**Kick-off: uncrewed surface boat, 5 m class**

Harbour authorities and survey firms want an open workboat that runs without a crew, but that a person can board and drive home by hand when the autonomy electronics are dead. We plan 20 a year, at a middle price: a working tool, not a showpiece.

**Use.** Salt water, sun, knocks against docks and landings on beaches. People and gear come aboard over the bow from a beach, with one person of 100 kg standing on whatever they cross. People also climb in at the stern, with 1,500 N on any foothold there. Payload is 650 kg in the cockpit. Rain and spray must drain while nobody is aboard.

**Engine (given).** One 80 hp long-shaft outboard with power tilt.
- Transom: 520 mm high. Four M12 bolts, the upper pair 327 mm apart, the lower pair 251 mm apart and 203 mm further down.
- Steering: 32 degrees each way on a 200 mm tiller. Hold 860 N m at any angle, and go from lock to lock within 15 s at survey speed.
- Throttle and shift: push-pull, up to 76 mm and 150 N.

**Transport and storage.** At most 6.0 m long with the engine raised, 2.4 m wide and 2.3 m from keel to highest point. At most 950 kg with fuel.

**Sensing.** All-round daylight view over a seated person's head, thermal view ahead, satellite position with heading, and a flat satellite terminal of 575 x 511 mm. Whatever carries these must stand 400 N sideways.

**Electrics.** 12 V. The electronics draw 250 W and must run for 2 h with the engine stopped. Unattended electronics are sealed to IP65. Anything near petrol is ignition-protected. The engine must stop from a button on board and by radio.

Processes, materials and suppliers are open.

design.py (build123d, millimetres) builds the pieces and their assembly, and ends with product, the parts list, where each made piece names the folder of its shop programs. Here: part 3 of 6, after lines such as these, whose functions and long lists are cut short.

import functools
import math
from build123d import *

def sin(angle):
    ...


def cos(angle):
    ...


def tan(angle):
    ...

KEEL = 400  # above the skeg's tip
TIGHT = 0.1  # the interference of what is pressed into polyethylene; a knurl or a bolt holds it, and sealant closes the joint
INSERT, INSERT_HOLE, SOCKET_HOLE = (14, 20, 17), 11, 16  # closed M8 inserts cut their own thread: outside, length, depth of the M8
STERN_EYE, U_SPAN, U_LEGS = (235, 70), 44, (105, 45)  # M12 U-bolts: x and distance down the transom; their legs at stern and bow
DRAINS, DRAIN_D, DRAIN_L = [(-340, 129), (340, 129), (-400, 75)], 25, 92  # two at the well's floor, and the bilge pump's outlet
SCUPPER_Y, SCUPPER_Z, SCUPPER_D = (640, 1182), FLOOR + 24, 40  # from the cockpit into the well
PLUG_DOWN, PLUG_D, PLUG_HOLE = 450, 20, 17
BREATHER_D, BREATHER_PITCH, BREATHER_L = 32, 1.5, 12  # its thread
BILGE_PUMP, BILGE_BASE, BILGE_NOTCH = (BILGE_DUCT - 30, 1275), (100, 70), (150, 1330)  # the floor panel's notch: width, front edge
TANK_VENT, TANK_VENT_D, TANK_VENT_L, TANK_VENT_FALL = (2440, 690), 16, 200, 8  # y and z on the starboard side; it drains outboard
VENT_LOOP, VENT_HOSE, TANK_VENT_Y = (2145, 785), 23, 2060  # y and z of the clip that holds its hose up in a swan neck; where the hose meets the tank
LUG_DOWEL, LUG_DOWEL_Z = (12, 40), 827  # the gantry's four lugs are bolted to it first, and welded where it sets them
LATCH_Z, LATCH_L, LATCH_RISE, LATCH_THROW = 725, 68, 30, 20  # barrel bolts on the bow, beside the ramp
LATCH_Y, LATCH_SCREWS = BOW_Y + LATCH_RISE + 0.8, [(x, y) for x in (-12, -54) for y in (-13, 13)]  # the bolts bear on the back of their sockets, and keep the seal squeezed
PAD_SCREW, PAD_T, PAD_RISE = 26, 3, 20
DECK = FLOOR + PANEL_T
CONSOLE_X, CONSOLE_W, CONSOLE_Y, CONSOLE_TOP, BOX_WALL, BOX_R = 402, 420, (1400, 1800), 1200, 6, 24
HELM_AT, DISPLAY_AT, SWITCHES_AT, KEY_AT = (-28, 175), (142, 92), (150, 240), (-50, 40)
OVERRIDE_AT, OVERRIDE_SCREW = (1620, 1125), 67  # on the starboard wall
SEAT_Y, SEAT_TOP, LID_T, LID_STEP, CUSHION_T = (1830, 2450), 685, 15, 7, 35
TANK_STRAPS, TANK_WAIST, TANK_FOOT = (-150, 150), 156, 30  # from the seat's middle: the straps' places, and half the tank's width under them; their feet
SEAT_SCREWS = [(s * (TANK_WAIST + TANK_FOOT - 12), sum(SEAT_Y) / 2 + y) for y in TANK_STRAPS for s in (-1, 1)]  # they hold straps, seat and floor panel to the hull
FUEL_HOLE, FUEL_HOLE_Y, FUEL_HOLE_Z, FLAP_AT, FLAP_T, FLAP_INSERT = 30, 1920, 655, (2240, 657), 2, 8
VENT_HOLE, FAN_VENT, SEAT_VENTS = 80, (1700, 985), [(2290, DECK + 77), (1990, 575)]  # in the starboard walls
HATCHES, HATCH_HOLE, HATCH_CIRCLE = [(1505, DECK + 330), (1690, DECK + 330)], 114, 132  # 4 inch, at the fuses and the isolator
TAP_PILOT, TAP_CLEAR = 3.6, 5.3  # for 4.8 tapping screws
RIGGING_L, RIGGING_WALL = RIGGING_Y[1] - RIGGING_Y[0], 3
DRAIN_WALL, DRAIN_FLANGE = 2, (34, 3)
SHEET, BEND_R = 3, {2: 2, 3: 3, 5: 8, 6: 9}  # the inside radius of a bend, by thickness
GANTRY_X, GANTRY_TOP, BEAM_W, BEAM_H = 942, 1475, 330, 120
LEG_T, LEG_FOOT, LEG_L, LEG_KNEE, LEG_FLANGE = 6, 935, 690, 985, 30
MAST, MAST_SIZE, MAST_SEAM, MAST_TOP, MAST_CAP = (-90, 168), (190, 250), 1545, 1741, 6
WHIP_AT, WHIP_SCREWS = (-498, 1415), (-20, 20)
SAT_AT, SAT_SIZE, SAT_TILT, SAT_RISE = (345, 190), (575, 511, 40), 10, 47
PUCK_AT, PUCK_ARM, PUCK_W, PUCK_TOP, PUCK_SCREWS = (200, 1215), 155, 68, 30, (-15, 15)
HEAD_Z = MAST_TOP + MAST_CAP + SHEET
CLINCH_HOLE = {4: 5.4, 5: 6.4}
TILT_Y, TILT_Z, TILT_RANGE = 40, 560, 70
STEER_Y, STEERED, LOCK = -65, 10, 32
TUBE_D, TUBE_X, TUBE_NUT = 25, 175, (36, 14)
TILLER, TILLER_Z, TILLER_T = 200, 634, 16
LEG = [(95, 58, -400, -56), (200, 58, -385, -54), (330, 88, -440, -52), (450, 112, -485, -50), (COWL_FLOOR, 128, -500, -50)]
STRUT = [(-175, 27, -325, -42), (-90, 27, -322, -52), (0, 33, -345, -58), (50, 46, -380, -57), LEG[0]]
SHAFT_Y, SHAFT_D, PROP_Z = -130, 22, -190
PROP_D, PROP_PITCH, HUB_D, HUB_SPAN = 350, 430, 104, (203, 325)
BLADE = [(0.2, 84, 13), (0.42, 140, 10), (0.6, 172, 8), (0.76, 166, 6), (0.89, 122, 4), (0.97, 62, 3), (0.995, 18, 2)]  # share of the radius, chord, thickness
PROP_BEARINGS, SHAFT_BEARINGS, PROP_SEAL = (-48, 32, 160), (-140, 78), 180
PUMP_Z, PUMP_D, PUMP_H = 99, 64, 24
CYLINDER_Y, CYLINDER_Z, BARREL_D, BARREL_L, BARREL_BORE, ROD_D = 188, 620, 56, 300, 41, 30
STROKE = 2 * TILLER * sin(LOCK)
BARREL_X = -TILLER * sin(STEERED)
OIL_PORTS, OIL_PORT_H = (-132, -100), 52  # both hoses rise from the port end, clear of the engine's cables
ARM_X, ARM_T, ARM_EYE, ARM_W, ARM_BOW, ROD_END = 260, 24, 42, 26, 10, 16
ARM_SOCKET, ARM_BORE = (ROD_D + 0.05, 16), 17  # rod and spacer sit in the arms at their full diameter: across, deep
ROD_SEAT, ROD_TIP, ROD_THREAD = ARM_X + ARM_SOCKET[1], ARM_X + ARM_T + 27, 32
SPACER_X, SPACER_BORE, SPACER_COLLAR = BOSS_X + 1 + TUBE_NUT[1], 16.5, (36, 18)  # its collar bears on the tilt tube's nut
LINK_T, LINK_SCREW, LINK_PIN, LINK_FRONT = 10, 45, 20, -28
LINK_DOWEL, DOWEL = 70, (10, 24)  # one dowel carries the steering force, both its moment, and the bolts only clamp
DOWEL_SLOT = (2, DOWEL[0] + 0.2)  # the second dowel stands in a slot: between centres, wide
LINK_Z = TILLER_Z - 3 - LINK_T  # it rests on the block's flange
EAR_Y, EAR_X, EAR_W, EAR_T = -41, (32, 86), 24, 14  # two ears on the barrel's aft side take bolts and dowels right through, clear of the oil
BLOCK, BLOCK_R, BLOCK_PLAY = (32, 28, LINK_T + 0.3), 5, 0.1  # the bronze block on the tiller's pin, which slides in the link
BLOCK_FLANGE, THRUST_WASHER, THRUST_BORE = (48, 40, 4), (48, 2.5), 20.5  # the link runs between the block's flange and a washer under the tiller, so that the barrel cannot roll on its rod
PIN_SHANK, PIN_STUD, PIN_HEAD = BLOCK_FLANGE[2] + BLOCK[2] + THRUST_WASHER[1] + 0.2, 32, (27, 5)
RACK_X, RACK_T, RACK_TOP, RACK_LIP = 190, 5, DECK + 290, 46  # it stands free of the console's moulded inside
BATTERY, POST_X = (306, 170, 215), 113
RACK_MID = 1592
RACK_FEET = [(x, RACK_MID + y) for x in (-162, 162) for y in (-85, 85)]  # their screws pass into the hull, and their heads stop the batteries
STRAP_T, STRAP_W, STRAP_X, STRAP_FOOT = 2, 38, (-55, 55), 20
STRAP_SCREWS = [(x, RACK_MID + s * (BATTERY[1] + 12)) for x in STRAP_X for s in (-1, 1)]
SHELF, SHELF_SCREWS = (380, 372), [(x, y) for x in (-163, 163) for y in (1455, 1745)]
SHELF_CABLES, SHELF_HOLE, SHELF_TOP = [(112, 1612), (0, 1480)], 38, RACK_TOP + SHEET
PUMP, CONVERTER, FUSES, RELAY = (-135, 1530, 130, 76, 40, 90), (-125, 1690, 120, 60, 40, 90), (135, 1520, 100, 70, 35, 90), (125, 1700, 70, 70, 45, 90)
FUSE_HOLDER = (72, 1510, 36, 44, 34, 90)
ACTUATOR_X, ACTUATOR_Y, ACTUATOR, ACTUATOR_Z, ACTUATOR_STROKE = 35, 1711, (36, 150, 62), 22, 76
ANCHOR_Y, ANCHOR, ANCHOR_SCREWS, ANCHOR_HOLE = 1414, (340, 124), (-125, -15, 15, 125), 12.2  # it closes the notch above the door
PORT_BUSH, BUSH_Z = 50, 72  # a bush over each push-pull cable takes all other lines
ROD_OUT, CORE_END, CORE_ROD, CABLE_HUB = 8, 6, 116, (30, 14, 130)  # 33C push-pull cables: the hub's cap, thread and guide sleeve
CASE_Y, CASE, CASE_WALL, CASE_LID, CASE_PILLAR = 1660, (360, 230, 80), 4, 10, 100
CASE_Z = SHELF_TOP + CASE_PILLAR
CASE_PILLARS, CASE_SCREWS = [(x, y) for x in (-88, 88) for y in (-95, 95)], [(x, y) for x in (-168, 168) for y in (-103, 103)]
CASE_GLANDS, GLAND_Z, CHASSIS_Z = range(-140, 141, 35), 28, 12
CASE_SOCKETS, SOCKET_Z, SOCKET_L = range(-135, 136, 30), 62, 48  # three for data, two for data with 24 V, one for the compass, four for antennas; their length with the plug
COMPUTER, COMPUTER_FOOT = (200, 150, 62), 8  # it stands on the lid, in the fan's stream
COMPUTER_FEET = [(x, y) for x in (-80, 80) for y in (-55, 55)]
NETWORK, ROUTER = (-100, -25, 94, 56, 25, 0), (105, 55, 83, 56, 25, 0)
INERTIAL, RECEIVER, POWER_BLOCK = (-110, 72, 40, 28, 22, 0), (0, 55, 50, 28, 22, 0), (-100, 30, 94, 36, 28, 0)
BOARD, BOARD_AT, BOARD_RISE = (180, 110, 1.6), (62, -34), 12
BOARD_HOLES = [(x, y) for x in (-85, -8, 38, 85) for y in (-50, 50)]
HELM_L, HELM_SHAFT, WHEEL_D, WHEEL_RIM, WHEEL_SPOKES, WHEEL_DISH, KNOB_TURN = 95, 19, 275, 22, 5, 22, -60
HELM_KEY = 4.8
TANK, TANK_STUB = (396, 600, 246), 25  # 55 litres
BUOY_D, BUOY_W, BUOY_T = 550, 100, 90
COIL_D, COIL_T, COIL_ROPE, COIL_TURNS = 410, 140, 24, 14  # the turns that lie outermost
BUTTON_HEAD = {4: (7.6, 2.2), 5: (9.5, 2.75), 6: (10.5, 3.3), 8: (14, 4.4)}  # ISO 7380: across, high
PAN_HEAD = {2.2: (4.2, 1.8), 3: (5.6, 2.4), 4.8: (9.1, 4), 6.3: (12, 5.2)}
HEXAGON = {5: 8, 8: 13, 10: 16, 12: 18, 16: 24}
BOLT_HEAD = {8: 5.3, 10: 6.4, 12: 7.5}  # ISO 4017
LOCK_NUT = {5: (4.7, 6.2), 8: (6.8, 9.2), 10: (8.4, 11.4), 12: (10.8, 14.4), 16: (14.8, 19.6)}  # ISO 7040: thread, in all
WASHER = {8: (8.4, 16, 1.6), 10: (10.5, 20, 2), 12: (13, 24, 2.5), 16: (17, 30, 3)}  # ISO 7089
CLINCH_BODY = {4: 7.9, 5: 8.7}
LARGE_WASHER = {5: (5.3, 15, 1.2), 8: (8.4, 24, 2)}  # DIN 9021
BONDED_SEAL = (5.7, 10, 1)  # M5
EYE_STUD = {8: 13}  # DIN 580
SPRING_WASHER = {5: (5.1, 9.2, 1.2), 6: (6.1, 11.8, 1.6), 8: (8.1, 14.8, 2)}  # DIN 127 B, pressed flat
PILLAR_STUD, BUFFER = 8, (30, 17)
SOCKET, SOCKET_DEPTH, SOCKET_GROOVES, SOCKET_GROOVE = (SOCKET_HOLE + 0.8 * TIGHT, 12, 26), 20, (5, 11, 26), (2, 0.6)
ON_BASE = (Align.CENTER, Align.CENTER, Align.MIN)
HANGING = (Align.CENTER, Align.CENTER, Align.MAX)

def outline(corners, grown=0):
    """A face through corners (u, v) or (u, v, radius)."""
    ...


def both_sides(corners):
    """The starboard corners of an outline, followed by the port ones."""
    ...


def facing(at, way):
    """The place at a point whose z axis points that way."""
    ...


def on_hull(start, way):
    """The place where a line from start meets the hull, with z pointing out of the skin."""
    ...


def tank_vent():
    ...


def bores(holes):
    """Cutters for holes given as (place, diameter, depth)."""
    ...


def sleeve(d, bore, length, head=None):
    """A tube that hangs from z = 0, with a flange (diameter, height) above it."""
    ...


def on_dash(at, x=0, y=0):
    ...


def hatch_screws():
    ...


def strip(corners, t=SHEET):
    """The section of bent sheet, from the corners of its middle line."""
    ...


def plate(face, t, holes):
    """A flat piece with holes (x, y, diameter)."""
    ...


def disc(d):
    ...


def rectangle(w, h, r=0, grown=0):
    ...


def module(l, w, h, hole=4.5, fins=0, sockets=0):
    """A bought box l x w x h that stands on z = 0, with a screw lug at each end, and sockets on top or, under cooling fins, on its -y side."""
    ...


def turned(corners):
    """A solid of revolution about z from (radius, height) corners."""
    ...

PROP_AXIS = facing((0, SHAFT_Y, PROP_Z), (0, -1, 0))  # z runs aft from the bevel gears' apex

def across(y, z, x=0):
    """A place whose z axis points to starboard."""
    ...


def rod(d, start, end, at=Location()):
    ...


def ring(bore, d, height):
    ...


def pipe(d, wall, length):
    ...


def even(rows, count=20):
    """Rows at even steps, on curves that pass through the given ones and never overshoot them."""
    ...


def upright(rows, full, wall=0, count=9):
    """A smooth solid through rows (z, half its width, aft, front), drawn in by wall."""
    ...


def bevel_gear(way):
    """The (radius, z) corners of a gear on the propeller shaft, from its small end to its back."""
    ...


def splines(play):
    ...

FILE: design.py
def make_propeller_shaft():
    """With the ahead gear, and the dog clutch engaged in it."""
    start, end = HUB_SPAN
    with BuildPart() as shaft:
        add(turned([(0, -50), (15, -50), (15, -30.8), *bevel_gear(-1)[::-1], (19, bevel_gear(-1)[0][1]), (19, 8), (15, 8), (15, start - 2), (22, start - 2), (22, start), (8, start), (8, end + 26), (0, end + 26)]))
        extrude(Plane.XY.offset(start) * splines(0), end - 2 - start)
    return shaft.part


def make_astern_gear():
    return turned([(15.05, bevel_gear(1)[0][1]), *bevel_gear(1), (15.05, 30.8)])


def make_gearcase():
    r, end, top, shaft = HUB_D / 2 + 2, HUB_SPAN[0] - 4, LEG[0][0], Pos(0, SHAFT_Y)
    with BuildPart() as case:
        add(upright(STRUT, 2.4))
        add(PROP_AXIS * turned([(0, -112), (10, -112, 8), (r, -50, 90), (r, end), (0, end)]))
        extrude(Plane.XY.offset(1) * outline(both_sides([(22, -40, 20), (105, -300, 300), (105, -545, 60)])), 8, dir=(0, 0, 1))  # anti-ventilation plate
        extrude(Plane.XY.offset(top - 12) * outline(both_sides([(20, -14, 18), (86, -150, 200), (80, -330, 80), (30, -420, 25)])), 6, dir=(0, 0, 1))  # splash plate
        extrude(Plane.YZ * outline([(-90, PROP_Z - 30), (-255, -KEEL, 30), (-335, -KEEL, 12), (-312, PROP_Z - 30)]), 5, both=True)  # skeg
        extrude(Plane.YZ * outline([(-478, 2), (-505, -62, 8), (-535, -62, 8), (-535, 2)]), 4, both=True)  # trim tab
        add(rod(PUMP_D + 8, top, PUMP_Z + PUMP_H + 5, shaft))
        add([rod(84, -31, 31, PROP_AXIS), rod(50, -54, end, PROP_AXIS), *[rod(62, z, z + 17, PROP_AXIS) for z in PROP_BEARINGS],
             rod(40, PROP_Z, SHAFT_BEARINGS[0], shaft), rod(SHAFT_D + 2, PROP_Z, 200, shaft), *[rod(44, z, z + 15, shaft) for z in SHAFT_BEARINGS],
             rod(PUMP_D, PUMP_Z, PUMP_Z + PUMP_H, shaft), *[rod(9, -40, 40, across(-185, z)) for z in range(-120, -40, 16)], rod(16, -125, top, Pos(0, -185))], mode=Mode.SUBTRACT)
    return case.part


def make_propeller_shaft_bearing():
    return ring(30.05, 62, 17)


def make_driveshaft_bearing():
    return ring(SHAFT_D + 0.05, 44, 15)


def make_shaft_seal():
    """Two lip seals back to back."""
    return ring(30.05, 50, 14)


def make_impeller():
    with BuildPart() as impeller:
        with BuildSketch():
            Circle(17)
            with PolarLocations(PUMP_D / 4 + 5, 6):
                SlotOverall(PUMP_D / 2 - 10.4, 4)
            Circle(SHAFT_D / 2, mode=Mode.SUBTRACT)
        extrude(amount=PUMP_H - 0.4)
    return impeller.part


def blade_section(r, chord, thick):
    """Two arcs with blunt edges, set at the angle of a right-hand helix at that radius."""
    c, t, edge, lead = chord / 2, thick / 2, 0.6, math.degrees(math.atan2(PROP_PITCH, 2 * math.pi * r))
    section = Wire([Edge.make_three_point_arc((-c, edge), (0, t), (c, edge)), Edge.make_line((c, edge), (c, -edge)),
                    Edge.make_three_point_arc((c, -edge), (0, -t), (-c, -edge)), Edge.make_line((-c, -edge), (-c, edge))])
    return Plane((r, 0, HUB_SPAN[0] + 52 + 0.16 * r), x_dir=(0, cos(lead), sin(lead)), z_dir=(1, 0, 0)) * section


def make_propeller():
    start, end = HUB_SPAN
    blade = Solid.make_loft([blade_section(*row) for row in even([(share * PROP_D / 2, *sizes) for share, *sizes in BLADE], 12)])
    with BuildPart() as propeller:
        add(turned([(0, start), (HUB_D / 2, start), (HUB_D / 2, end), (HUB_D / 2 + 3, end + 16), (0, end + 16)]))
        add([Rot(0, 0, turn) * blade for turn in (0, 120, 240)])
        with BuildSketch(Plane.XY.offset(start)):  # the exhaust leaves through the hub
            Circle(HUB_D / 2 - 7)
            Circle(24, mode=Mode.SUBTRACT)
            with PolarLocations(36, 3):
                Rectangle(30, 6, mode=Mode.SUBTRACT)
        extrude(amount=end - start, mode=Mode.SUBTRACT)
        add(rod(HUB_D - 14, end, end + 16), mode=Mode.SUBTRACT)
        extrude(Plane.XY.offset(start) * splines(0.05), end - start, mode=Mode.SUBTRACT)
    return propeller.part


def tie_rod(d):
    """Along z, with an M16 stud at each end."""
    half = [*([(d / 2, ROD_SEAT - 0.5), (d / 2 - 0.5, ROD_SEAT), (ROD_END / 2, ROD_SEAT)] if d > ROD_END else []), (ROD_END / 2, ROD_TIP - 1.5), (ROD_END / 2 - 1.5, ROD_TIP), (0, ROD_TIP)]
    return turned([*((r, -z) for r, z in reversed(half)), *half])


def make_support_rod():
    """Cold-drawn bar; its nuts clamp arms, spacers and tilt tube into one beam."""
    return tie_rod(ROD_END)


def make_steering_cylinder_rod():
    with BuildPart() as piston:
        add(tie_rod(ROD_D))
        Cylinder(BARREL_BORE / 2 - 0.05, 30)
    return piston.part


def make_steering_cylinder():
    """The barrel along x, with its glands, hose fittings, bleed nipples, the pipe to its far end, the stroke sensor and two ears for the link."""
    axis, r, end, ears = across(0, 0), BARREL_D / 2, BARREL_L / 2, LINK_Z + LINK_T - CYLINDER_Z
    with BuildPart() as barrel:
        add(rod(BARREL_D - 3, -end, end, axis))
        for start, stop in ((-end, OIL_PORTS[1] + 14), (end - 36, end)):
            extrude(Plane.YZ.offset(start) * rectangle(BARREL_D, BARREL_D, 16), stop - start, dir=(1, 0, 0))
        add([*(rod(16, r - 1, OIL_PORT_H, Pos(x, 0)) for x in OIL_PORTS), *(rod(7, r - 1, r + 12, Pos(s * (end - 10), -8)) for s in (-1, 1))])
        add([rod(10, OIL_PORTS[1], end - 18, across(r, -2)), rod(14, 30 - end, end - 30, across(r - 6, r - 10))])
        for s in (-1, 1):
            extrude(Plane.XY.offset(ears) * Pos(s * sum(EAR_X) / 2, EAR_Y / 2 - EAR_W / 4) * rectangle(EAR_X[1] - EAR_X[0], EAR_W / 2 - EAR_Y, 6), EAR_T, dir=(0, 0, 1))
        add([rod(BARREL_BORE, -STROKE / 2 - 15.1, STROKE / 2 + 15.1, axis), rod(ROD_D + 0.1, -end, end, axis),
             *[rod(d, ears, ears + EAR_T, Pos(s * x, EAR_Y)) for x, d in ((LINK_SCREW, 9), (LINK_DOWEL, DOWEL[0])) for s in (-1, 1)]], mode=Mode.SUBTRACT)
    return barrel.part


def arm_line():
    """From the support rod to the cylinder, bowed to clear the transom at full tilt."""
    eye = Vector(CYLINDER_Y - TILT_Y, CYLINDER_Z - TILT_Z)
    return Edge.make_three_point_arc((0, 0), eye / 2 + Vector(-eye.Y, eye.X).normalized() * ARM_BOW, eye)


def make_steering_arm():
    """Its sockets open upward; turned end for end, it serves the other side."""
    with BuildPart() as arm:
        with BuildSketch() as side:
            SlotArc(arm_line(), ARM_W)
            with Locations(arm_line() @ 0, arm_line() @ 1):
                Circle(ARM_EYE / 2)
            fillet([v for v in side.vertices() if any(e.radius > ARM_EYE and e.distance_to(v) < 0.01 for e in side.edges())], 40)
        extrude(amount=ARM_T)
        with Locations(*[Pos(arm_line() @ end) * Pos(0, 0, ARM_T) for end in (0, 1)]):
            CounterBoreHole(ARM_BORE / 2, ARM_SOCKET[0] / 2, ARM_SOCKET[1])
    return arm.part


def steering_arms():
    eye = arm_line() @ 1
    over = Pos(eye / 2) * Location((0, 0, 0), (-eye.Y, eye.X, 0), 180) * Pos(-eye / 2)
    return [across(TILT_Y, TILT_Z, -ARM_X - ARM_T), across(TILT_Y, TILT_Z, ARM_X + ARM_T) * over]


def make_arm_spacer():
    """Its collar stands on z = 0, and takes in the end of the tilt tube."""
    (d, collar), length, recess = SPACER_COLLAR, ROD_SEAT - SPACER_X, TUBE_X + 1 - SPACER_X
    r, bore, mouth = ROD_D / 2, SPACER_BORE / 2, TUBE_D / 2 + 0.1
    return turned([(mouth, 0), (d / 2, 0), (d / 2, collar), (r, collar + d / 2 - r), (r, length - 0.5), (r - 0.5, length), (bore, length), (bore, recess), (mouth, recess)])


def link_holes():
    return [(Pos(LINK_DOWEL, EAR_Y, LINK_T), DOWEL[0] - 0.2, LINK_T + 5, {"ream": DOWEL[0] + 0.02})]


def pin_y(angle):
    """The y of the tiller's pin from the cylinder's axis, negative as it lies aft of it."""
    return STEER_Y + TILLER * cos(angle) - CYLINDER_Y


def link_slot(stock=0):
    """The block slides in it while the tiller's pin swings on its arc."""
    near, far = pin_y(0), pin_y(LOCK)
    return Pos(0, (near + far) / 2) * rectangle(BLOCK[0] + BLOCK_PLAY - 2 * stock, near - far + BLOCK[1] + 2 * BLOCK_PLAY - 2 * stock, BLOCK_R - stock)

def link_blank(stock=1):
    """y = 0 lies under the cylinder's axis; the laser leaves stock in the slot for the mill."""
    with BuildPart(mode=Mode.PRIVATE) as link:
        with BuildSketch():
            add(outline(both_sides([(34, pin_y(LOCK) - 28, 16), (EAR_X[1], EAR_Y - 16, 20), (EAR_X[1], LINK_FRONT, 6)])))
            add(link_slot(stock), mode=Mode.SUBTRACT)
            with Locations((-LINK_DOWEL, EAR_Y)):
                SlotCenterToCenter(*DOWEL_SLOT, mode=Mode.SUBTRACT)
            with Locations((-LINK_SCREW, EAR_Y), (LINK_SCREW, EAR_Y)):
                Circle(5, mode=Mode.SUBTRACT)
        extrude(amount=LINK_T)
    return link.part


def make_tiller_link():
    with BuildPart() as link:
        add(link_blank(0))
        add(bores([(place, reamed["ream"], depth) for place, _, depth, reamed in link_holes()]), mode=Mode.SUBTRACT)
    return link.part


def make_slide_block():
    """The top of its flange lies at z = 0."""
    with BuildPart() as block:
        extrude(rectangle(*BLOCK[:2], BLOCK_R), BLOCK[2], dir=(0, 0, 1))
        extrude(rectangle(*BLOCK_FLANGE[:2], BLOCK_R), BLOCK_FLANGE[2], dir=(0, 0, -1))
        Hole(LINK_PIN / 2)
    return block.part


def make_thrust_washer():
    return ring(THRUST_BORE, *THRUST_WASHER)


def make_dowel():
    d, length = DOWEL
    return turned([(0, 0), (d / 2 - 0.5, 0), (d / 2, 1.5), (d / 2, length - 1.5), (d / 2 - 0.5, length), (0, length)])


def make_tiller_pin():
    """Of 17-4PH aged to H1025; its shoulder bears on the tiller's underside, at z = 0."""
    (across_flats, head), r = PIN_HEAD, (LINK_PIN - BLOCK_PLAY / 2) / 2
    with BuildPart() as pin:
        add(turned([(0, -PIN_SHANK), (r, -PIN_SHANK), (r, 0), (5, 0), (5, PIN_STUD - 1.2), (3.8, PIN_STUD), (0, PIN_STUD)]))
        add(hexagon(across_flats, head, -PIN_SHANK - head))
    return pin.part


RACK = Pos(CONSOLE_X, 0, 0)
CASE_AT = RACK * Pos(0, CASE_Y, CASE_Z)
SHELF_MODULES = [PUMP, CONVERTER, FUSES, RELAY, FUSE_HOLDER, *[(s * ACTUATOR_X, ACTUATOR_Y, *ACTUATOR, 0) for s in (-1, 1)]]
ROD_END_AT = facing((0, -ACTUATOR[1] / 2 - ROD_OUT, ACTUATOR_Z), (0, -1, 0))
CASE_MODULES = [NETWORK, ROUTER, INERTIAL, RECEIVER, POWER_BLOCK]


def spot(unit, z):
    return Pos(*unit[:2], z) * Rot(0, 0, unit[5])


def lug_screws(units):
    return [tuple((spot(unit, 0) * Pos(s * (unit[2] / 2 + 7))).position)[:2] for unit in units for s in (-1, 1)]


def anchor_screws():
    return [(x, ANCHOR_Y + 18) for x in ANCHOR_SCREWS]


def rack_line():
    m = RACK_T / 2
    side = [(RACK_X - m, DECK + m), (RACK_X - m, RACK_TOP - m), (RACK_X - RACK_LIP, RACK_TOP - m)]
    return [*((-x, z) for x, z in reversed(side)), *side]


def rack_holes():
    return [*[(Pos(x, y, RACK_TOP), CLINCH_HOLE[5], RACK_T + 2) for x, y in SHELF_SCREWS],
            *[(Pos(x, y, z), d, RACK_T + 2) for x, y in RACK_FEET for z, d in ((DECK + RACK_T, 7), (RACK_TOP, 9))]]  # the upper holes let the driver through


def make_battery_rack():
    with BuildPart() as rack:
        extrude(Plane.XZ.offset(-RACK_MID) * strip(rack_line(), RACK_T), BATTERY[1], both=True)
        add(bores(rack_holes()), mode=Mode.SUBTRACT)
    return rack.part


def make_battery_strap():
    """Webbing over both batteries, with a steel angle at each end and a buckle by the door."""
    m = STRAP_T / 2
    side = [(BATTERY[1] + m, DECK + RACK_T + BATTERY[2] + m), (BATTERY[1] + m, DECK + m), (BATTERY[1] + STRAP_FOOT, DECK + m)]
    with BuildPart() as strap:
        extrude(Plane.YZ * strip([*((-y, z) for y, z in reversed(side)), *side], STRAP_T), STRAP_W / 2, both=True)
        with Locations((0, 50 - BATTERY[1], side[0][1])):
            Box(STRAP_W + 8, 50, 12, align=ON_BASE)
        add(bores([(Pos(0, y - RACK_MID, DECK + STRAP_T), TAP_CLEAR, 4) for _, y in STRAP_SCREWS[:2]]), mode=Mode.SUBTRACT)
    return strap.part


def shelf_clinches():
    return {4: lug_screws(SHELF_MODULES) + anchor_screws(), 5: [(x, CASE_Y + y) for x, y in CASE_PILLARS]}


def make_rack_shelf():
    holes = [*[(x, y, 5.5) for x, y in SHELF_SCREWS], *[(x, y, SHELF_HOLE) for x, y in SHELF_CABLES], *[(x, y, CLINCH_HOLE[d]) for d, places in shelf_clinches().items() for x, y in places]]
    return plate(Pos(0, ANCHOR_Y + SHELF[1] / 2) * rectangle(*SHELF, 15), SHEET, holes)


def anchor_line():
    return [(30, SHEET / 2), (0, SHEET / 2), (0, ANCHOR[1])]


def on_anchor(x, z):
    """A place on the anchor's aft face."""
    return facing((x, -SHEET / 2, z), (0, -1, 0))


def anchor_holes():
    """For the two cable hubs, the two bushes and its own screws."""
    return [*[(on_anchor(s * ACTUATOR_X, z), d, 5) for z, d in ((ACTUATOR_Z, ANCHOR_HOLE), (BUSH_Z, PORT_BUSH)) for s in (-1, 1)],
            *[(Pos(x, y - ANCHOR_Y, SHEET), 4.5, 5) for x, y in anchor_screws()]]


def make_cable_anchor():
    with BuildPart() as anchor:
        extrude(Plane.YZ * strip(anchor_line()), ANCHOR[0] / 2, both=True)
        add(bores(anchor_holes()), mode=Mode.SUBTRACT)
    return anchor.part


def board_screws():
    return [(BOARD_AT[0] + x, BOARD_AT[1] + y) for x, y in BOARD_HOLES]


def make_chassis_plate():
    x, y = CASE[0] / 2 - CASE_WALL - 4, CASE[1] / 2 - CASE_WALL - 4
    corners = [(x - 20, -y, 3), (x - 20, 20 - y, 6), (x, 20 - y, 3), (x, y - 20, 3), (x - 20, y - 20, 6), (x - 20, y, 3)]
    return plate(outline(both_sides(corners)), SHEET, [*[(*at, 5.5) for at in CASE_PILLARS], *[(*at, CLINCH_HOLE[4]) for at in lug_screws(CASE_MODULES)], *[(*at, 4.2) for at in board_screws()]])


def make_controller_board():
    return plate(rectangle(*BOARD[:2], 3), BOARD[2], [(x, y, 3.2) for x, y in BOARD_HOLES])


def case_glands():
    return [facing((x, -CASE[1] / 2, GLAND_Z), (0, -1, 0)) for x in CASE_GLANDS]


def case_sockets():
    return [facing((x, -CASE[1] / 2, SOCKET_Z), (0, -1, 0)) for x in CASE_SOCKETS]


def make_electronics_case():
    l, w, h = CASE
    with BuildPart() as case:
        extrude(rectangle(l, w, 12), h, dir=(0, 0, 1))
        extrude(Plane.XY.offset(CASE_WALL) * rectangle(l - 2 * CASE_WALL, w - 2 * CASE_WALL, 8), h, dir=(0, 0, 1), mode=Mode.SUBTRACT)
        add([*[rod(21, 1, h, Pos(*at)) for at in CASE_SCREWS], *[rod(14, 1, CHASSIS_Z, Pos(*at)) for at in CASE_PILLARS]])
        add([*[rod(5, h - 16, h, Pos(*at)) for at in CASE_SCREWS], *[rod(5.5, 0, CHASSIS_Z, Pos(*at)) for at in CASE_PILLARS],
             *bores([(place, 16, CASE_WALL + 1) for place in case_glands() + case_sockets()[:6]]), *bores([(place, 12, CASE_WALL + 1) for place in case_sockets()[6:]])], mode=Mode.SUBTRACT)
    return case.part


def make_case_lid():
    """Its seal lies in a groove that is left out."""
    l, w, _ = CASE
    with BuildPart() as lid:
        extrude(rectangle(l, w, 12), CASE_LID, dir=(0, 0, 1))
        fillet(lid.edges().group_by(Axis.Z)[-1], 3)
        extrude(rectangle(l - 50, w - 2 * CASE_WALL, 8), CASE_LID - 3, dir=(0, 0, 1), mode=Mode.SUBTRACT)
        add([rod(5.5, 0, CASE_LID, Pos(*at)) for at in CASE_SCREWS + COMPUTER_FEET], mode=Mode.SUBTRACT)
    return lid.part


def make_panel_socket(d):
    """With its plug screwed on; d is the thread in the wall."""
    with BuildPart() as socket:
        add([turned([(0, -9), (d / 2, -9), (d / 2, 0), (5.5, 0), (5.5, 8), (7.5, 8), (7.5, 36), (4.5, SOCKET_L), (0, SOCKET_L)]), hexagon(d + 3, 4)])
    return socket.part


def make_vision_computer():
    """Air passes under it and between its fins, which run athwartships; its sockets face aft."""
    l, w, h = COMPUTER
    with BuildPart() as computer:
        extrude(Plane.XY.offset(COMPUTER_FOOT) * rectangle(l, w, 6), h, dir=(0, 0, 1))
        add([rod(16, 0, COMPUTER_FOOT, Pos(*at)) for at in COMPUTER_FEET])
        with Locations((0, 0, COMPUTER_FOOT + h)), GridLocations(0, 10, 1, 14):
            Box(l, 7, 50, mode=Mode.SUBTRACT)
        with Locations((0, -w / 2, COMPUTER_FOOT + 18)), GridLocations(40, 0, 3, 1):
            Cylinder(7.5, 24, rotation=(90, 0, 0))
        add([rod(5, 0, 12, Pos(*at)) for at in COMPUTER_FEET], mode=Mode.SUBTRACT)
    return computer.part


def make_network_switch():
    """Its first socket is the supply's."""
    return module(*NETWORK[2:5], sockets=6)


def make_power_block():
    return module(*POWER_BLOCK[2:5], sockets=6)


def make_fuse_holder():
    return module(*FUSE_HOLDER[2:5], sockets=2)


def make_router():
    return module(*ROUTER[2:5], sockets=5)


def make_inertial_unit():
    return module(*INERTIAL[2:5], sockets=1)


def make_stop_receiver():
    return module(*RECEIVER[2:5], sockets=2)


def make_converter():
    return module(*CONVERTER[2:5], fins=12, sockets=2)


def make_fuse_block():
    return module(*FUSES[2:5], sockets=8)


def make_charge_relay():
    with BuildPart() as relay:
        add(module(*RELAY[2:5], sockets=3))
        with Locations((0, 0, RELAY[4])):  # the isolator's knob
            Cylinder(24, 6, align=ON_BASE)
            Box(46, 10, 18, align=ON_BASE)
    return relay.part


def make_steering_pump():
    l, w, h = PUMP[2:5]
    with BuildPart() as pump:
        add(module(l, w, 14))
        add(rod(72, -20, l / 2, across(0, h + 6)))
        with Locations((-l / 2 + 23, 0, 10)):  # gear pump and valve block
            Box(46, 60, 62, align=ON_BASE)
        add([rod(12, 70, 84, Pos(-l / 2 + 20, y)) for y in (-18, 0, 18)])
    return pump.part


def make_actuator():
    """Motor and gears lie over the screw, and the knob on the gear case winds it by hand; the rod leaves toward -y."""
    w, l, h = ACTUATOR
    line = facing((0, l / 2, ACTUATOR_Z), (0, -1, 0))
    with BuildPart() as actuator:
        add(module(w, l, 38))
        add(rod(w - 2, 4, l - 50, Pos(0, 0, h - w / 2 + 4 - ACTUATOR_Z) * line))
        with Locations((0, l / 2 - 14, 0)):
            Box(w, 28, h + 5, align=ON_BASE)
            Cylinder(12, h + 20, align=ON_BASE)
        add([rod(22, 40, 60.2 + ACTUATOR_STROKE, line), rod(12.1, 40, l, line)], mode=Mode.SUBTRACT)
    return actuator.part


def make_actuator_rod():
    """Drawn run in, along the actuator's own axes."""
    line = facing((0, ACTUATOR[1] / 2, ACTUATOR_Z), (0, -1, 0))
    with BuildPart() as pushrod:
        add([rod(21.9, 40.1, 60.1, line), rod(12, 50, ACTUATOR[1] + ROD_OUT, line)])
        add(rod(5, -12, 0, ROD_END_AT), mode=Mode.SUBTRACT)
    return pushrod.part


def make_core_end():
    """The end rod of a push-pull cable's core, with its lock nut."""
    with BuildPart() as end:
        add([rod(5, -9, CORE_ROD), hexagon(8, CORE_END)])
    return end.part


def make_cable_hub():
    """The bulkhead end of a push-pull cable's conduit, with the sleeve that guides the end rod."""
    cap, threaded, guide = CABLE_HUB
    with BuildPart() as hub:
        add([rod(12, -threaded, cap), hexagon(17, 4), rod(8, -guide, 0)])
        add(rod(5.2, -guide, 0), mode=Mode.SUBTRACT)
    return hub.part


def make_battery():
    l, w, h = BATTERY
    with BuildPart() as battery:
        extrude(rectangle(l, w, 8), h, dir=(0, 0, 1))
        fillet(battery.edges().group_by(Axis.Z)[-1], BEND_R[STRAP_T])
        add([rod(18, h, h + 18, Pos(s * POST_X, 0)) for s in (-1, 1)])
    return battery.part


def tank_spigots():
    """Outlet and vent point to starboard, each in a recess of the tank's top edge."""
    return [across(y - sum(SEAT_Y) / 2, FUEL_HOLE_Z - DECK - BOX_WALL, TANK[0] / 2 - 2 * TANK_STUB) for y in (FUEL_HOLE_Y, TANK_VENT_Y)]


def make_fuel_tank():
    """The straps lie in channels down its sides, and so hold it fore and aft too."""
    w, l, h = TANK
    filler = Pos(0, 225, h - 20)
    with BuildPart() as tank:
        extrude(rectangle(w, l, 40), h, dir=(0, 0, 1))
        fillet(tank.edges().group_by(Axis.Z)[0] + tank.edges().group_by(Axis.Z)[-1], 20)
        with Locations(*[(s * (TANK_WAIST + w / 2), y, 0) for y in TANK_STRAPS for s in (-1, 1)]):
            Box(w, STRAP_W + 1, h, align=ON_BASE, mode=Mode.SUBTRACT)
        fillet([e for e in tank.edges().group_by(Axis.Z)[-1] if abs(abs(e.center().X) - TANK_WAIST) < 0.1 and e.length < 2 * STRAP_W], BEND_R[STRAP_T])
        with Locations(*tank_spigots()):
            Box(44, 50, w, align=ON_BASE, mode=Mode.SUBTRACT)
        add(rod(110, 0, 20, filler), mode=Mode.SUBTRACT)
        add([rod(80, 0, 19, filler), *(rod(d, 0, TANK_STUB, spigot) for d, spigot in zip((8, TANK_VENT_D), tank_spigots()))])
    return tank.part


def make_tank_strap():
    """Webbing over the tank, with a steel angle at each end and a ratchet buckle in the port channel."""
    m = STRAP_T / 2
    side = [(TANK_WAIST + m, TANK[2] + m), (TANK_WAIST + m, m), (TANK_WAIST + TANK_FOOT, m)]
    with BuildPart() as strap:
        extrude(Plane.XZ * strip([*((-x, z) for x, z in reversed(side)), *side], STRAP_T), STRAP_W / 2, both=True)
        with Locations((-TANK_WAIST - m, 0, TANK[2] - 50)):
            Box(8, STRAP_W, 70, align=(Align.MAX, Align.CENTER, Align.CENTER))
        add(bores([(Pos(x, 0, STRAP_T), 9, 4) for x, _ in SEAT_SCREWS[:2]]), mode=Mode.SUBTRACT)
    return strap.part


def helm_screws():
    return [(62 * cos(a), 62 * sin(a)) for a in (45, 135, 225, 315)]


def make_helm_pump():
    with BuildPart() as helm:
        add(turned([(0, -26), (23, -26), (23, 0), (72, 0), (72, 6, 2), (54, 6), (52, HELM_L - 25, 20), (26, HELM_L, 3), (0, HELM_L)]))
        add([rod(HELM_SHAFT + 0.1, 10, HELM_L), rod(80.2, 19.9, 55.1), *[rod(TAP_CLEAR, 0, 6, Pos(*at)) for at in helm_screws()]], mode=Mode.SUBTRACT)
    return helm.part


def make_helm_shaft():
    """With the pump's rotor; the 1 in 12 taper with its key is the wheel's seat."""
    r, seat = HELM_SHAFT / 2, HELM_L + 6
    with BuildPart() as shaft:
        add(turned([(0, 11), (r, 11), (r, 20), (40, 20), (40, 55), (r, 55), (r, seat), (r - 1, seat + 24), (6, seat + 24), (6, seat + 46), (0, seat + 46)]))
        with Locations((r - 1, 0, seat + 12)):
            Box(5, HELM_KEY, 16)
    return shaft.part


def make_steering_wheel():
    """Its hub's small end stands on z = 0."""
    r, rim = HELM_SHAFT / 2, (WHEEL_D - WHEEL_RIM) / 2
    with BuildPart() as wheel:
        add(turned([(0, 0), (22, 0), (28, 26), (25, 26), (25, 31, 0.5), (21, 31), (21, 26), (0, 26)]))
        revolve(Plane.XZ * Pos(rim, 14 + WHEEL_DISH) * rectangle(WHEEL_RIM, WHEEL_RIM, WHEEL_RIM / 2 - 0.5), Axis.Z)
        for k in range(WHEEL_SPOKES):
            add(rod(11, 18, math.hypot(rim, WHEEL_DISH) - 3, Rot(0, 0, KNOB_TURN + (k + 0.5) * 360 / WHEEL_SPOKES) * facing((0, 0, 14), (rim, 0, WHEEL_DISH))))
        add(Pos(rim * cos(KNOB_TURN), rim * sin(KNOB_TURN), 14 + WHEEL_DISH) * turned([(0, 4), (7, 4), (7, 22), (22, 32, 8), (20, 56, 12), (0, 58)]))
        add(turned([(0, 0), (r, 0), (r - 1, 24), (r - 1, 26), (0, 26)]), mode=Mode.SUBTRACT)
        with Locations((r - 1, 0)):
            Box(5.6, HELM_KEY + 0.1, 26, align=ON_BASE, mode=Mode.SUBTRACT)
    return wheel.part


def make_wheel_cap():
    return turned([(25 - TIGHT / 2, 0), (28, 0), (27, 27, 14), (0, 27), (0, 24), (25 - TIGHT / 2, 24, 12)])


def dash_unit(reach, w, h):
    """A box between two screws, with its cable's spigot in the dash."""
    with BuildPart(mode=Mode.PRIVATE) as unit:
        add(module(2 * reach - 14, w, h, TAP_CLEAR))
        Cylinder(11.5, 16, align=HANGING)
    return unit.part


def make_display():
    with BuildPart() as display:
        add(dash_unit(52, 84, 34))
        extrude(Plane.XY.offset(33) * Pos(10, 0) * rectangle(56, 70, 2), 2, dir=(0, 0, 1), mode=Mode.SUBTRACT)
    return display.part


def make_switch_panel():
    with BuildPart() as panel:
        add(dash_unit(62, 64, 8))
        with Locations((0, 0, 8)), GridLocations(24, 0, 4, 1):
            Box(14, 42, 7, align=ON_BASE)
    return panel.part


def make_override_panel():
    """The changeover switch, and a rocker each for throttle and shift."""
    with BuildPart() as panel:
        add(dash_unit(OVERRIDE_SCREW, 56, 22))
        add(rod(40, 22, 28, Pos(-34, 0)))
        with Locations((-34, 0, 28)):
            Box(8, 36, 12, align=ON_BASE)
        with Locations((12, 0, 22), (40, 0, 22)):
            Box(16, 40, 7, align=ON_BASE)
    return panel.part


def make_key_switch():
    with BuildPart() as switch:
        add(dash_unit(52, 46, 8))
        add([rod(26, 8, 16, Pos(-22, 0)), rod(22, 8, 26, Pos(22, 0))])  # key barrel, and the button that the stop cord holds out
        with Locations((-22, 0, 16)):
            Box(4, 20, 26, align=ON_BASE)
    return switch.part


def make_control_box():
    with BuildPart() as box:
        extrude(Pos(0, -15) * rectangle(130, 120, 30), 44, dir=(0, 0, 1))
        fillet(box.edges().group_by(Axis.Z)[-1], 10)
        extrude(Pos(0, -30) * rectangle(166, 26, 8), 3, dir=(0, 0, 1))
        Cylinder(11.5, 16, align=HANGING)
        add([rod(20.1, 10, 44), *[rod(TAP_CLEAR, 0, 3, Pos(s * 75, -30)) for s in (-1, 1)]], mode=Mode.SUBTRACT)
    return box.part


def make_control_lever():
    with BuildPart() as lever:
        add([rod(20, 12, 46), rod(48, 44.2, 62), rod(30, 10, 75, Pos(0, 150))])
        extrude(Plane.XY.offset(48) * outline(both_sides([(16, 0), (10, 150)])), 12, dir=(0, 0, 1))
    return lever.part


def make_grab_handle():
    with BuildPart() as handle:
        with BuildLine(Plane.XZ):
            FilletPolyline((-55, 0), (-55, 46), (55, 46), (55, 0), radius=22)
        with BuildSketch():
            with Locations((-55, 0)):
                Circle(8)
        sweep()
        for s in (-1, 1):
            add(plate(Pos(s * 64, 0) * rectangle(42, 24, 10), 3, [(s * 75, 0, TAP_CLEAR)]))
    return handle.part


def make_stop_button():
    """For a 22 mm panel hole, with its contact block."""
    return turned([(0, -47), (10, -47), (10, -15), (11, -15), (11, 0), (14.75, 0), (14.75, 11, 1), (9, 11), (9, 20), (20, 20, 1.5), (20, 39, 9), (0, 39)])


def make_stop_button_nut():
    return ring(22, 29, 6)


def make_louvre():
    """Two fingers snap in behind the wall."""
    r, catch = VENT_HOLE / 2, -BOX_WALL - 0.3
    with BuildPart() as louvre:
        add(turned([(r - 1.5, 3), (r + 6, 3), (r + 6, 0), (r - 0.1, 0), (r - 0.1, catch), (r + 0.5, catch), (r - 0.7, catch - 4), (r - 1.5, catch - 4)]))
        with GridLocations(12, 0, 2, 1):
            Box(1.5, 3 * r, 20, align=HANGING, mode=Mode.SUBTRACT)
        with Locations((0, 0, catch)), GridLocations(2 * r + 12, 0, 2, 1):
            Box(2 * r, 3 * r, 20, align=HANGING, mode=Mode.SUBTRACT)
        with GridLocations(0, 12, 1, 5):
            Box(VENT_HOLE - 2, 3, 3, align=ON_BASE)
    return louvre.part


def make_vent_fan():
    """Its blades are left out."""
    with BuildPart() as fan:
        add([make_louvre(), Pos(0, 0, 1) * pipe(VENT_HOLE - 6, 1.5, 25), rod(32, -24, 1)])
    return fan.part


def make_hatch_ring():
    with BuildPart() as hatch:
        add(sleeve(HATCH_HOLE - 0.6, 100, 10, (HATCH_CIRCLE + 14, 3)))
        add([rod(TAP_CLEAR, 0, 3, Pos(*at)) for at in hatch_screws()], mode=Mode.SUBTRACT)
    return hatch.part


def make_hatch_lid():
    with BuildPart() as lid:
        add(turned([(0, 0), (46, 0), (46, -10), (50, -10), (50, 3), (58, 3), (58, 6, 1.5), (0, 6)]))
        with Locations((0, 0, 6)):
            Box(70, 8, 6, align=ON_BASE)
    return lid.part


def make_cable_bush():
    return sleeve(PORT_BUSH, 44, 10, (62, 3))


def make_seat_bush():
    return sleeve(FUEL_HOLE, VENT_HOSE + 1, 10, (FUEL_HOLE + 8, 3))


def make_lifebuoy():
    with BuildPart() as buoy:
        with BuildSketch(Plane.XZ):
            with Locations(((BUOY_D - BUOY_W) / 2, 0)):
                SlotOverall(BUOY_W, BUOY_T)
        revolve(axis=Axis.Z)
        for turn in range(40, 360, 90):  # four bands hold the grab line
            with BuildSketch(Plane.XZ.rotated((0, 0, turn))):
                with Locations(((BUOY_D - BUOY_W) / 2, 0)):
                    SlotOverall(BUOY_W + 4, BUOY_T + 4)
            revolve(axis=Axis.Z, revolution_arc=10)
    return buoy.part


def make_rope_coil():
    bundle = COIL_T / 2 - COIL_ROPE / 2
    with BuildPart() as coil:
        with BuildSketch(Plane.XZ):
            with Locations(((COIL_D - COIL_T) / 2, 0)):
                RegularPolygon(bundle, COIL_TURNS)
                with PolarLocations(bundle, COIL_TURNS):
                    RegularPolygon(COIL_ROPE / 2, 8)
        revolve(axis=Axis.Z)
    return coil.part


def hexagon(across_flats, height, z=0):
    with BuildPart(mode=Mode.PRIVATE) as prism:
        with BuildSketch(Plane.XY.offset(z)):
            RegularPolygon(across_flats / 2, 6, major_radius=False)
        extrude(amount=height)
    return prism.part


def make_button_screw(d, length):
    across_head, high = BUTTON_HEAD[d]
    with BuildPart() as screw:
        add(turned([(0, -length), (d / 2 - 0.5, -length), (d / 2, 0.5 - length), (d / 2, 0), (across_head / 2, 0), (across_head / 2, 0.4 * high), (0.22 * across_head, high), (0, high)]))
        add(hexagon(0.62 * d, high, 0.4 * high), mode=Mode.SUBTRACT)
    return screw.part


def make_pan_screw(d, length, tip=0.8):
    across_head, high = PAN_HEAD[d]
    with BuildPart() as screw:
        add(turned([(0, -length), (d * (0.5 - tip / 2), -length), (d / 2, tip * d - length), (d / 2, 0), (across_head / 2, 0), (across_head / 2, 0.5 * high), (0.44 * across_head, 0.85 * high), (0.3 * across_head, high), (0, high)]))
        with Locations((0, 0, high)), PolarLocations(0, 2, angular_range=180):
            Box(0.45 * across_head, 0.16 * d, high, mode=Mode.SUBTRACT)
    return screw.part


def make_bolt(d, length):
    with BuildPart() as bolt:
        add([hexagon(HEXAGON[d], BOLT_HEAD[d]), turned([(0, -length), (d / 2 - 0.6, -length), (d / 2, 0.6 - length), (d / 2, 0), (0, 0)])])
    return bolt.part


def make_lock_nut(d):
    thread, high = LOCK_NUT[d]
    with BuildPart() as nut:
        add([hexagon(HEXAGON[d], thread), rod(0.9 * HEXAGON[d], thread, high)])
        add(rod(d, 0, high), mode=Mode.SUBTRACT)
    return nut.part


def make_thin_nut(d=12, across_flats=18, high=6):
    with BuildPart() as nut:
        add(hexagon(across_flats, high))
        add(rod(d, 0, high), mode=Mode.SUBTRACT)
    return nut.part


def make_washer(d):
    return ring(*WASHER[d])


def make_spring_washer(d):
    with BuildPart() as washer:
        add(ring(*SPRING_WASHER[d]))
        Box(d, 0.5, d, align=(Align.MIN, Align.CENTER, Align.CENTER), mode=Mode.SUBTRACT)
    return washer.part


def make_bush(hole):
    """A snap bushing that guards cables from the edge of a hole."""
    return sleeve(hole, hole - 3 - hole // 20, 8, (hole + 4, 1.5))


def make_clinch_nut(d):
    return turned([(d / 2, -0.9), (CLINCH_HOLE[d] / 2, -0.9), (CLINCH_HOLE[d] / 2, 0), (CLINCH_BODY[d] / 2, 0), (CLINCH_BODY[d] / 2, 2), (d / 2, 2)])


def make_board_standoff():
    return ring(3, 4.2, BOARD_RISE)


def make_pillar(length):
    """M5, with a stud below and a tapped hole above."""
    with BuildPart() as pillar:
        add([hexagon(8, length), rod(5, -PILLAR_STUD, 0)])
        add(rod(5, length - 14, length), mode=Mode.SUBTRACT)
    return pillar.part


def make_insert():
    d, length, depth = INSERT
    return turned([(0, -length), (INSERT_HOLE / 2, -length), (d / 2, 2 - length), (d / 2, 0), (4, 0), (4, -depth), (0, -depth)])


def make_lug_dowel():
    """Its M8 thread stands upright, as the slot in its end shows."""
    d, length = LUG_DOWEL
    with BuildPart() as dowel:
        Cylinder((d - 0.1) / 2, length, rotation=(90, 0, 0))
        chamfer(dowel.edges().filter_by(GeomType.CIRCLE), 0.5)
        Hole(4)
        with Locations((0, -length / 2, 0)):
            Box(1.6, 4, d, mode=Mode.SUBTRACT)
    return dowel.part


def make_flap_insert():
    """It is set from inside the wall, so that the screw pulls on its flange."""
    r = (FLAP_INSERT + 0.8 * TIGHT) / 2
    return turned([(r - 0.5, -BOX_WALL), (r, 1 - BOX_WALL), (r, -4), (r - 0.5, -4), (r, -2), (r, 0), (7, 0), (7, 1), (2.5, 1), (2.5, -BOX_WALL)])


def make_thumb_screw(length=10):
    return turned([(0, -length), (2, -length), (2.5, 0.5 - length), (2.5, 0), (10, 0), (10, 4, 1), (0, 4)])


def make_large_washer(d):
    return ring(*LARGE_WASHER[d])


def make_bonded_seal():
    return ring(*BONDED_SEAL)


def make_e_clip():
    with BuildPart() as clip:
        add(ring(8, 16, 1))
        extrude(outline([(0, -3.3), (9, -3.9), (9, 3.9), (0, 3.3)]), 1, dir=(0, 0, 1), mode=Mode.SUBTRACT)
    return clip.part


def make_o_ring(bore):
    with BuildPart() as o_ring:
        Torus(bore / 2 + 1.25, 1.25)
    return o_ring.part


def make_eye_bolt(d):
    """DIN 580."""
    stud = EYE_STUD[d]
    with BuildPart() as bolt:
        add(turned([(0, -stud), (d / 2 - 0.7, -stud), (d / 2, 0.7 - stud), (d / 2, 0), (1.25 * d, 0), (1.25 * d, 0.34 * d), (0.29 * d, 0.75 * d), (0, 0.75 * d)]))
        with Locations(Location((0, 0, 2.25 * d), (90, 0, 0))):
            Torus(1.75 * d, d / 2)
    return bolt.part


def bow(d, span, start, end):
    """A U of round bar in the yz plane, whose legs run from start up to end."""
    with BuildPart(mode=Mode.PRIVATE) as bar:
        with BuildSketch(Plane.XY.offset(end)):
            with Locations((0, span / 2)):
                Circle(d / 2)
        revolve(axis=Axis((0, 0, end), (1, 0, 0)), revolution_arc=180)
        add([rod(d, start, end, Pos(0, s * span / 2)) for s in (-1, 1)])
    return bar.part


def make_u_bolt(length):
    with BuildPart() as bolt:
        add([bow(12, U_SPAN, -length, 24), plate(rectangle(36, U_SPAN + 36, 17), 4, [])])
    return bolt.part


def make_pad_eye():
    with BuildPart() as eye:
        add([Rot(0, 0, 90) * bow(7, 24, 1, PAD_RISE), plate(rectangle(2 * PAD_SCREW + 26, 26, 12), PAD_T, [(s * PAD_SCREW, 0, 8.5) for s in (-1, 1)])])
    return eye.part


def make_gland(d=16, across_flats=19, thread=8, high=25, bore=9.5):
    cap = 0.56 * across_flats
    with BuildPart() as gland:
        add([turned([(0, -thread), (d / 2, -thread), (d / 2, 0), (0.475 * d, 0), (0.475 * d, 5.5), (cap, 5.5), (cap, high - 2), (cap - 2, high), (0, high)]), hexagon(across_flats, 3.5)])
        add(rod(bore, -thread, high), mode=Mode.SUBTRACT)
    return gland.part


def make_vent():
    return turned([(0, -10), (6, -10), (6, 0), (8.5, 0), (8.5, 6, 2), (0, 6)])


def make_hull_breather():
    with BuildPart() as breather:
        add([turned([(0, -BREATHER_L), (BREATHER_D / 2, -BREATHER_L), (BREATHER_D / 2, 0), (19, 0), (19, 18, 3), (0, 18)]), hexagon(41, 6)])
    return breather.part


def make_buffer():
    with BuildPart() as buffer:
        add([rod(BUFFER[0], 0, BUFFER[1]), rod(8, -13, 0)])
        fillet(buffer.edges().sort_by(Axis.Z)[-1], 3)
    return buffer.part


def flapped(tube, d, z):
    """A tube whose mouth at height z is shut by a flap, which the flow swings out about its upper edge."""
    with BuildPart(mode=Mode.PRIVATE) as valve:
        add([tube, Pos(0, 0, z + 0.2) * plate(disc(d), 1.5, [])])
        with Locations((0, d / 2 - 0.5, z + 0.5)):
            Box(10, 3, 2)
    return valve.part


def make_drain_tube():
    return flapped(sleeve(DRAIN_D, DRAIN_D - 2 * DRAIN_WALL, DRAIN_L, DRAIN_FLANGE), DRAIN_D + 3, DRAIN_FLANGE[1])


def make_scupper_valve():
    return flapped(sleeve(SCUPPER_D - 2 * RIGGING_WALL - 0.6, 28, 20, (SCUPPER_D, 3)), 34, 3)


def make_tank_vent():
    """Its head is a hood that opens downward, with the flame screen behind its mouth, and sits flat on the sloping side."""
    skin = Plane(tank_vent().inverse() * on_hull((1200, *TANK_VENT), (-1, 0, 0)))
    with BuildPart() as vent:
        add(turned([(0, -20), (20, -20), (20, 22, 12), (0, 22)]))
        split(bisect_by=skin, keep=Keep.TOP)
        add(rod(TANK_VENT_D, -TANK_VENT_L, 10))
        add([rod(11, -TANK_VENT_L, 15), rod(10, 0, 25, facing((0, 0, 14), (0, -1, 0)))], mode=Mode.SUBTRACT)
    return vent.part


def clip_eye(bore):
    """Where a P-clip holds its line, as (y, z) from its screw."""
    return bore / 2 + 9, bore / 2 + 2.5


def make_clip(bore):
    """Drawn shut, with its rubber lining."""
    eye = across(*clip_eye(bore))
    with BuildPart() as clip:
        add([rod(bore + 4, -6, 6, eye), plate(Pos(0, eye.position.Y / 2 - 3.5) * rectangle(12, eye.position.Y + 7), 2, [(0, 0, TAP_CLEAR)])])
        add(rod(bore, -6, 6, eye), mode=Mode.SUBTRACT)
    return clip.part


def make_bilge_pump():
    """Strainer base with the water sensor, motor, and an upright outlet."""
    with BuildPart() as pump:
        add([module(*BILGE_BASE, 34, TAP_CLEAR), Pos(30, 0) * turned([(0, 0), (19, 0), (19, 56, 4), (0, 56)]), Pos(-20, 0) * turned([(0, 0), (29, 0), (29, 108, 8), (0, 108)])])
        add(Pos(30, 0, 84) * pipe(DRAIN_D, DRAIN_WALL, 30))
        with GridLocations(10, BILGE_BASE[1], 8, 2):
            Box(4, 8, 24, mode=Mode.SUBTRACT)
    return pump.part


def make_drain_plug():
    with BuildPart() as plug:
        add([sleeve(PLUG_D, 12, 20, (32, 4)), rod(14, -11, 4)])
        Box(24, 5, 16, align=ON_BASE)
    return plug.part


def make_latch_socket():
    """Closed, so that no water gets into the hull; it is knurled and set hot, the polyethylene flows into its grooves, and the last one leads it in."""
    (d, bore, length), (wide, deep) = SOCKET, SOCKET_GROOVE
    with BuildPart() as socket:
        add(turned([(0, -length), (d / 2, -length), (d / 2, 0), (bore / 2, 0), (bore / 2, -SOCKET_DEPTH), (0, -SOCKET_DEPTH - bore / 2 * tan(20))]))
        add([Pos(0, 0, -z) * ring(d - 2 * deep, d + 2, wide) for z in SOCKET_GROOVES], mode=Mode.SUBTRACT)
    return socket.part

def make_latch_body():
    """Its front is at x = 0, and its barrel stands on a rib; the bolt's knob runs in a slot, which ends its throw."""
    line = across(0, LATCH_RISE)
    with BuildPart() as body:
        add(plate(Pos(-LATCH_L / 2, 0) * rectangle(LATCH_L, 40, 4), 2, [(x, y, TAP_CLEAR) for x, y in LATCH_SCREWS]))
        Box(LATCH_L, 10, LATCH_RISE, align=(Align.MAX, Align.CENTER, Align.MIN))
        add(rod(14, -LATCH_L, 0, line))
        add(rod(10.2, -LATCH_L, 0, line), mode=Mode.SUBTRACT)
        with BuildSketch(Plane.XY.offset(LATCH_RISE)):
            with Locations((-LATCH_L / 2 - LATCH_THROW / 2, 0)):
                SlotCenterToCenter(LATCH_THROW, 6.1)
        extrude(amount=10, mode=Mode.SUBTRACT)
    return body.part


def make_latch_bolt():
    """Drawn shot; its tapered tip draws the ramp on to the seal."""
    tip = LATCH_THROW - 1
    with BuildPart() as bolt:
        add(across(0, LATCH_RISE) * turned([(0, tip - LATCH_L), (5, tip - LATCH_L), (5, tip - 6), (3, tip), (0, tip)]))
        add(Pos(-LATCH_L / 2, 0, LATCH_RISE + 2) * turned([(0, 0), (3, 0), (3, 10), (7, 14, 2), (7, 22, 4), (0, 22)]))
    return bolt.part


AFLOAT = Pos(0, 0, KEEL)
HEAD = Pos(*MAST, HEAD_Z)
HELM = on_dash(HELM_AT)
WHIP = Plane((WHIP_AT[0], 0, WHIP_AT[1]), x_dir=(1, 0, 0), z_dir=(0, -1, 0)).location
PANEL = Pos(SAT_AT[0], SAT_AT[1] - 25, GANTRY_TOP + SAT_RISE) * Rot(-SAT_TILT, 0, 0) * Pos(0, 25)
PUCK = Pos(GANTRY_X - LEG_T, *PUCK_AT)
BARREL = Pos(BARREL_X, CYLINDER_Y, CYLINDER_Z)
SEAT = Pos(CONSOLE_X, sum(SEAT_Y) / 2)
SIDES = (-1, 1)


def above(spots, z):
    """Places further out along their own axes."""
    return [place * Pos(0, 0, z) for place in spots]


def behind(spots, z):
    """Places on the far side of a stack z thick, which face the other way."""
    return [place * Pos(0, 0, -z) * Rot(180, 0, 0) for place in spots]


def on(frame, points, z=0):
    return [frame * Pos(x, y, z) for x, y in points]
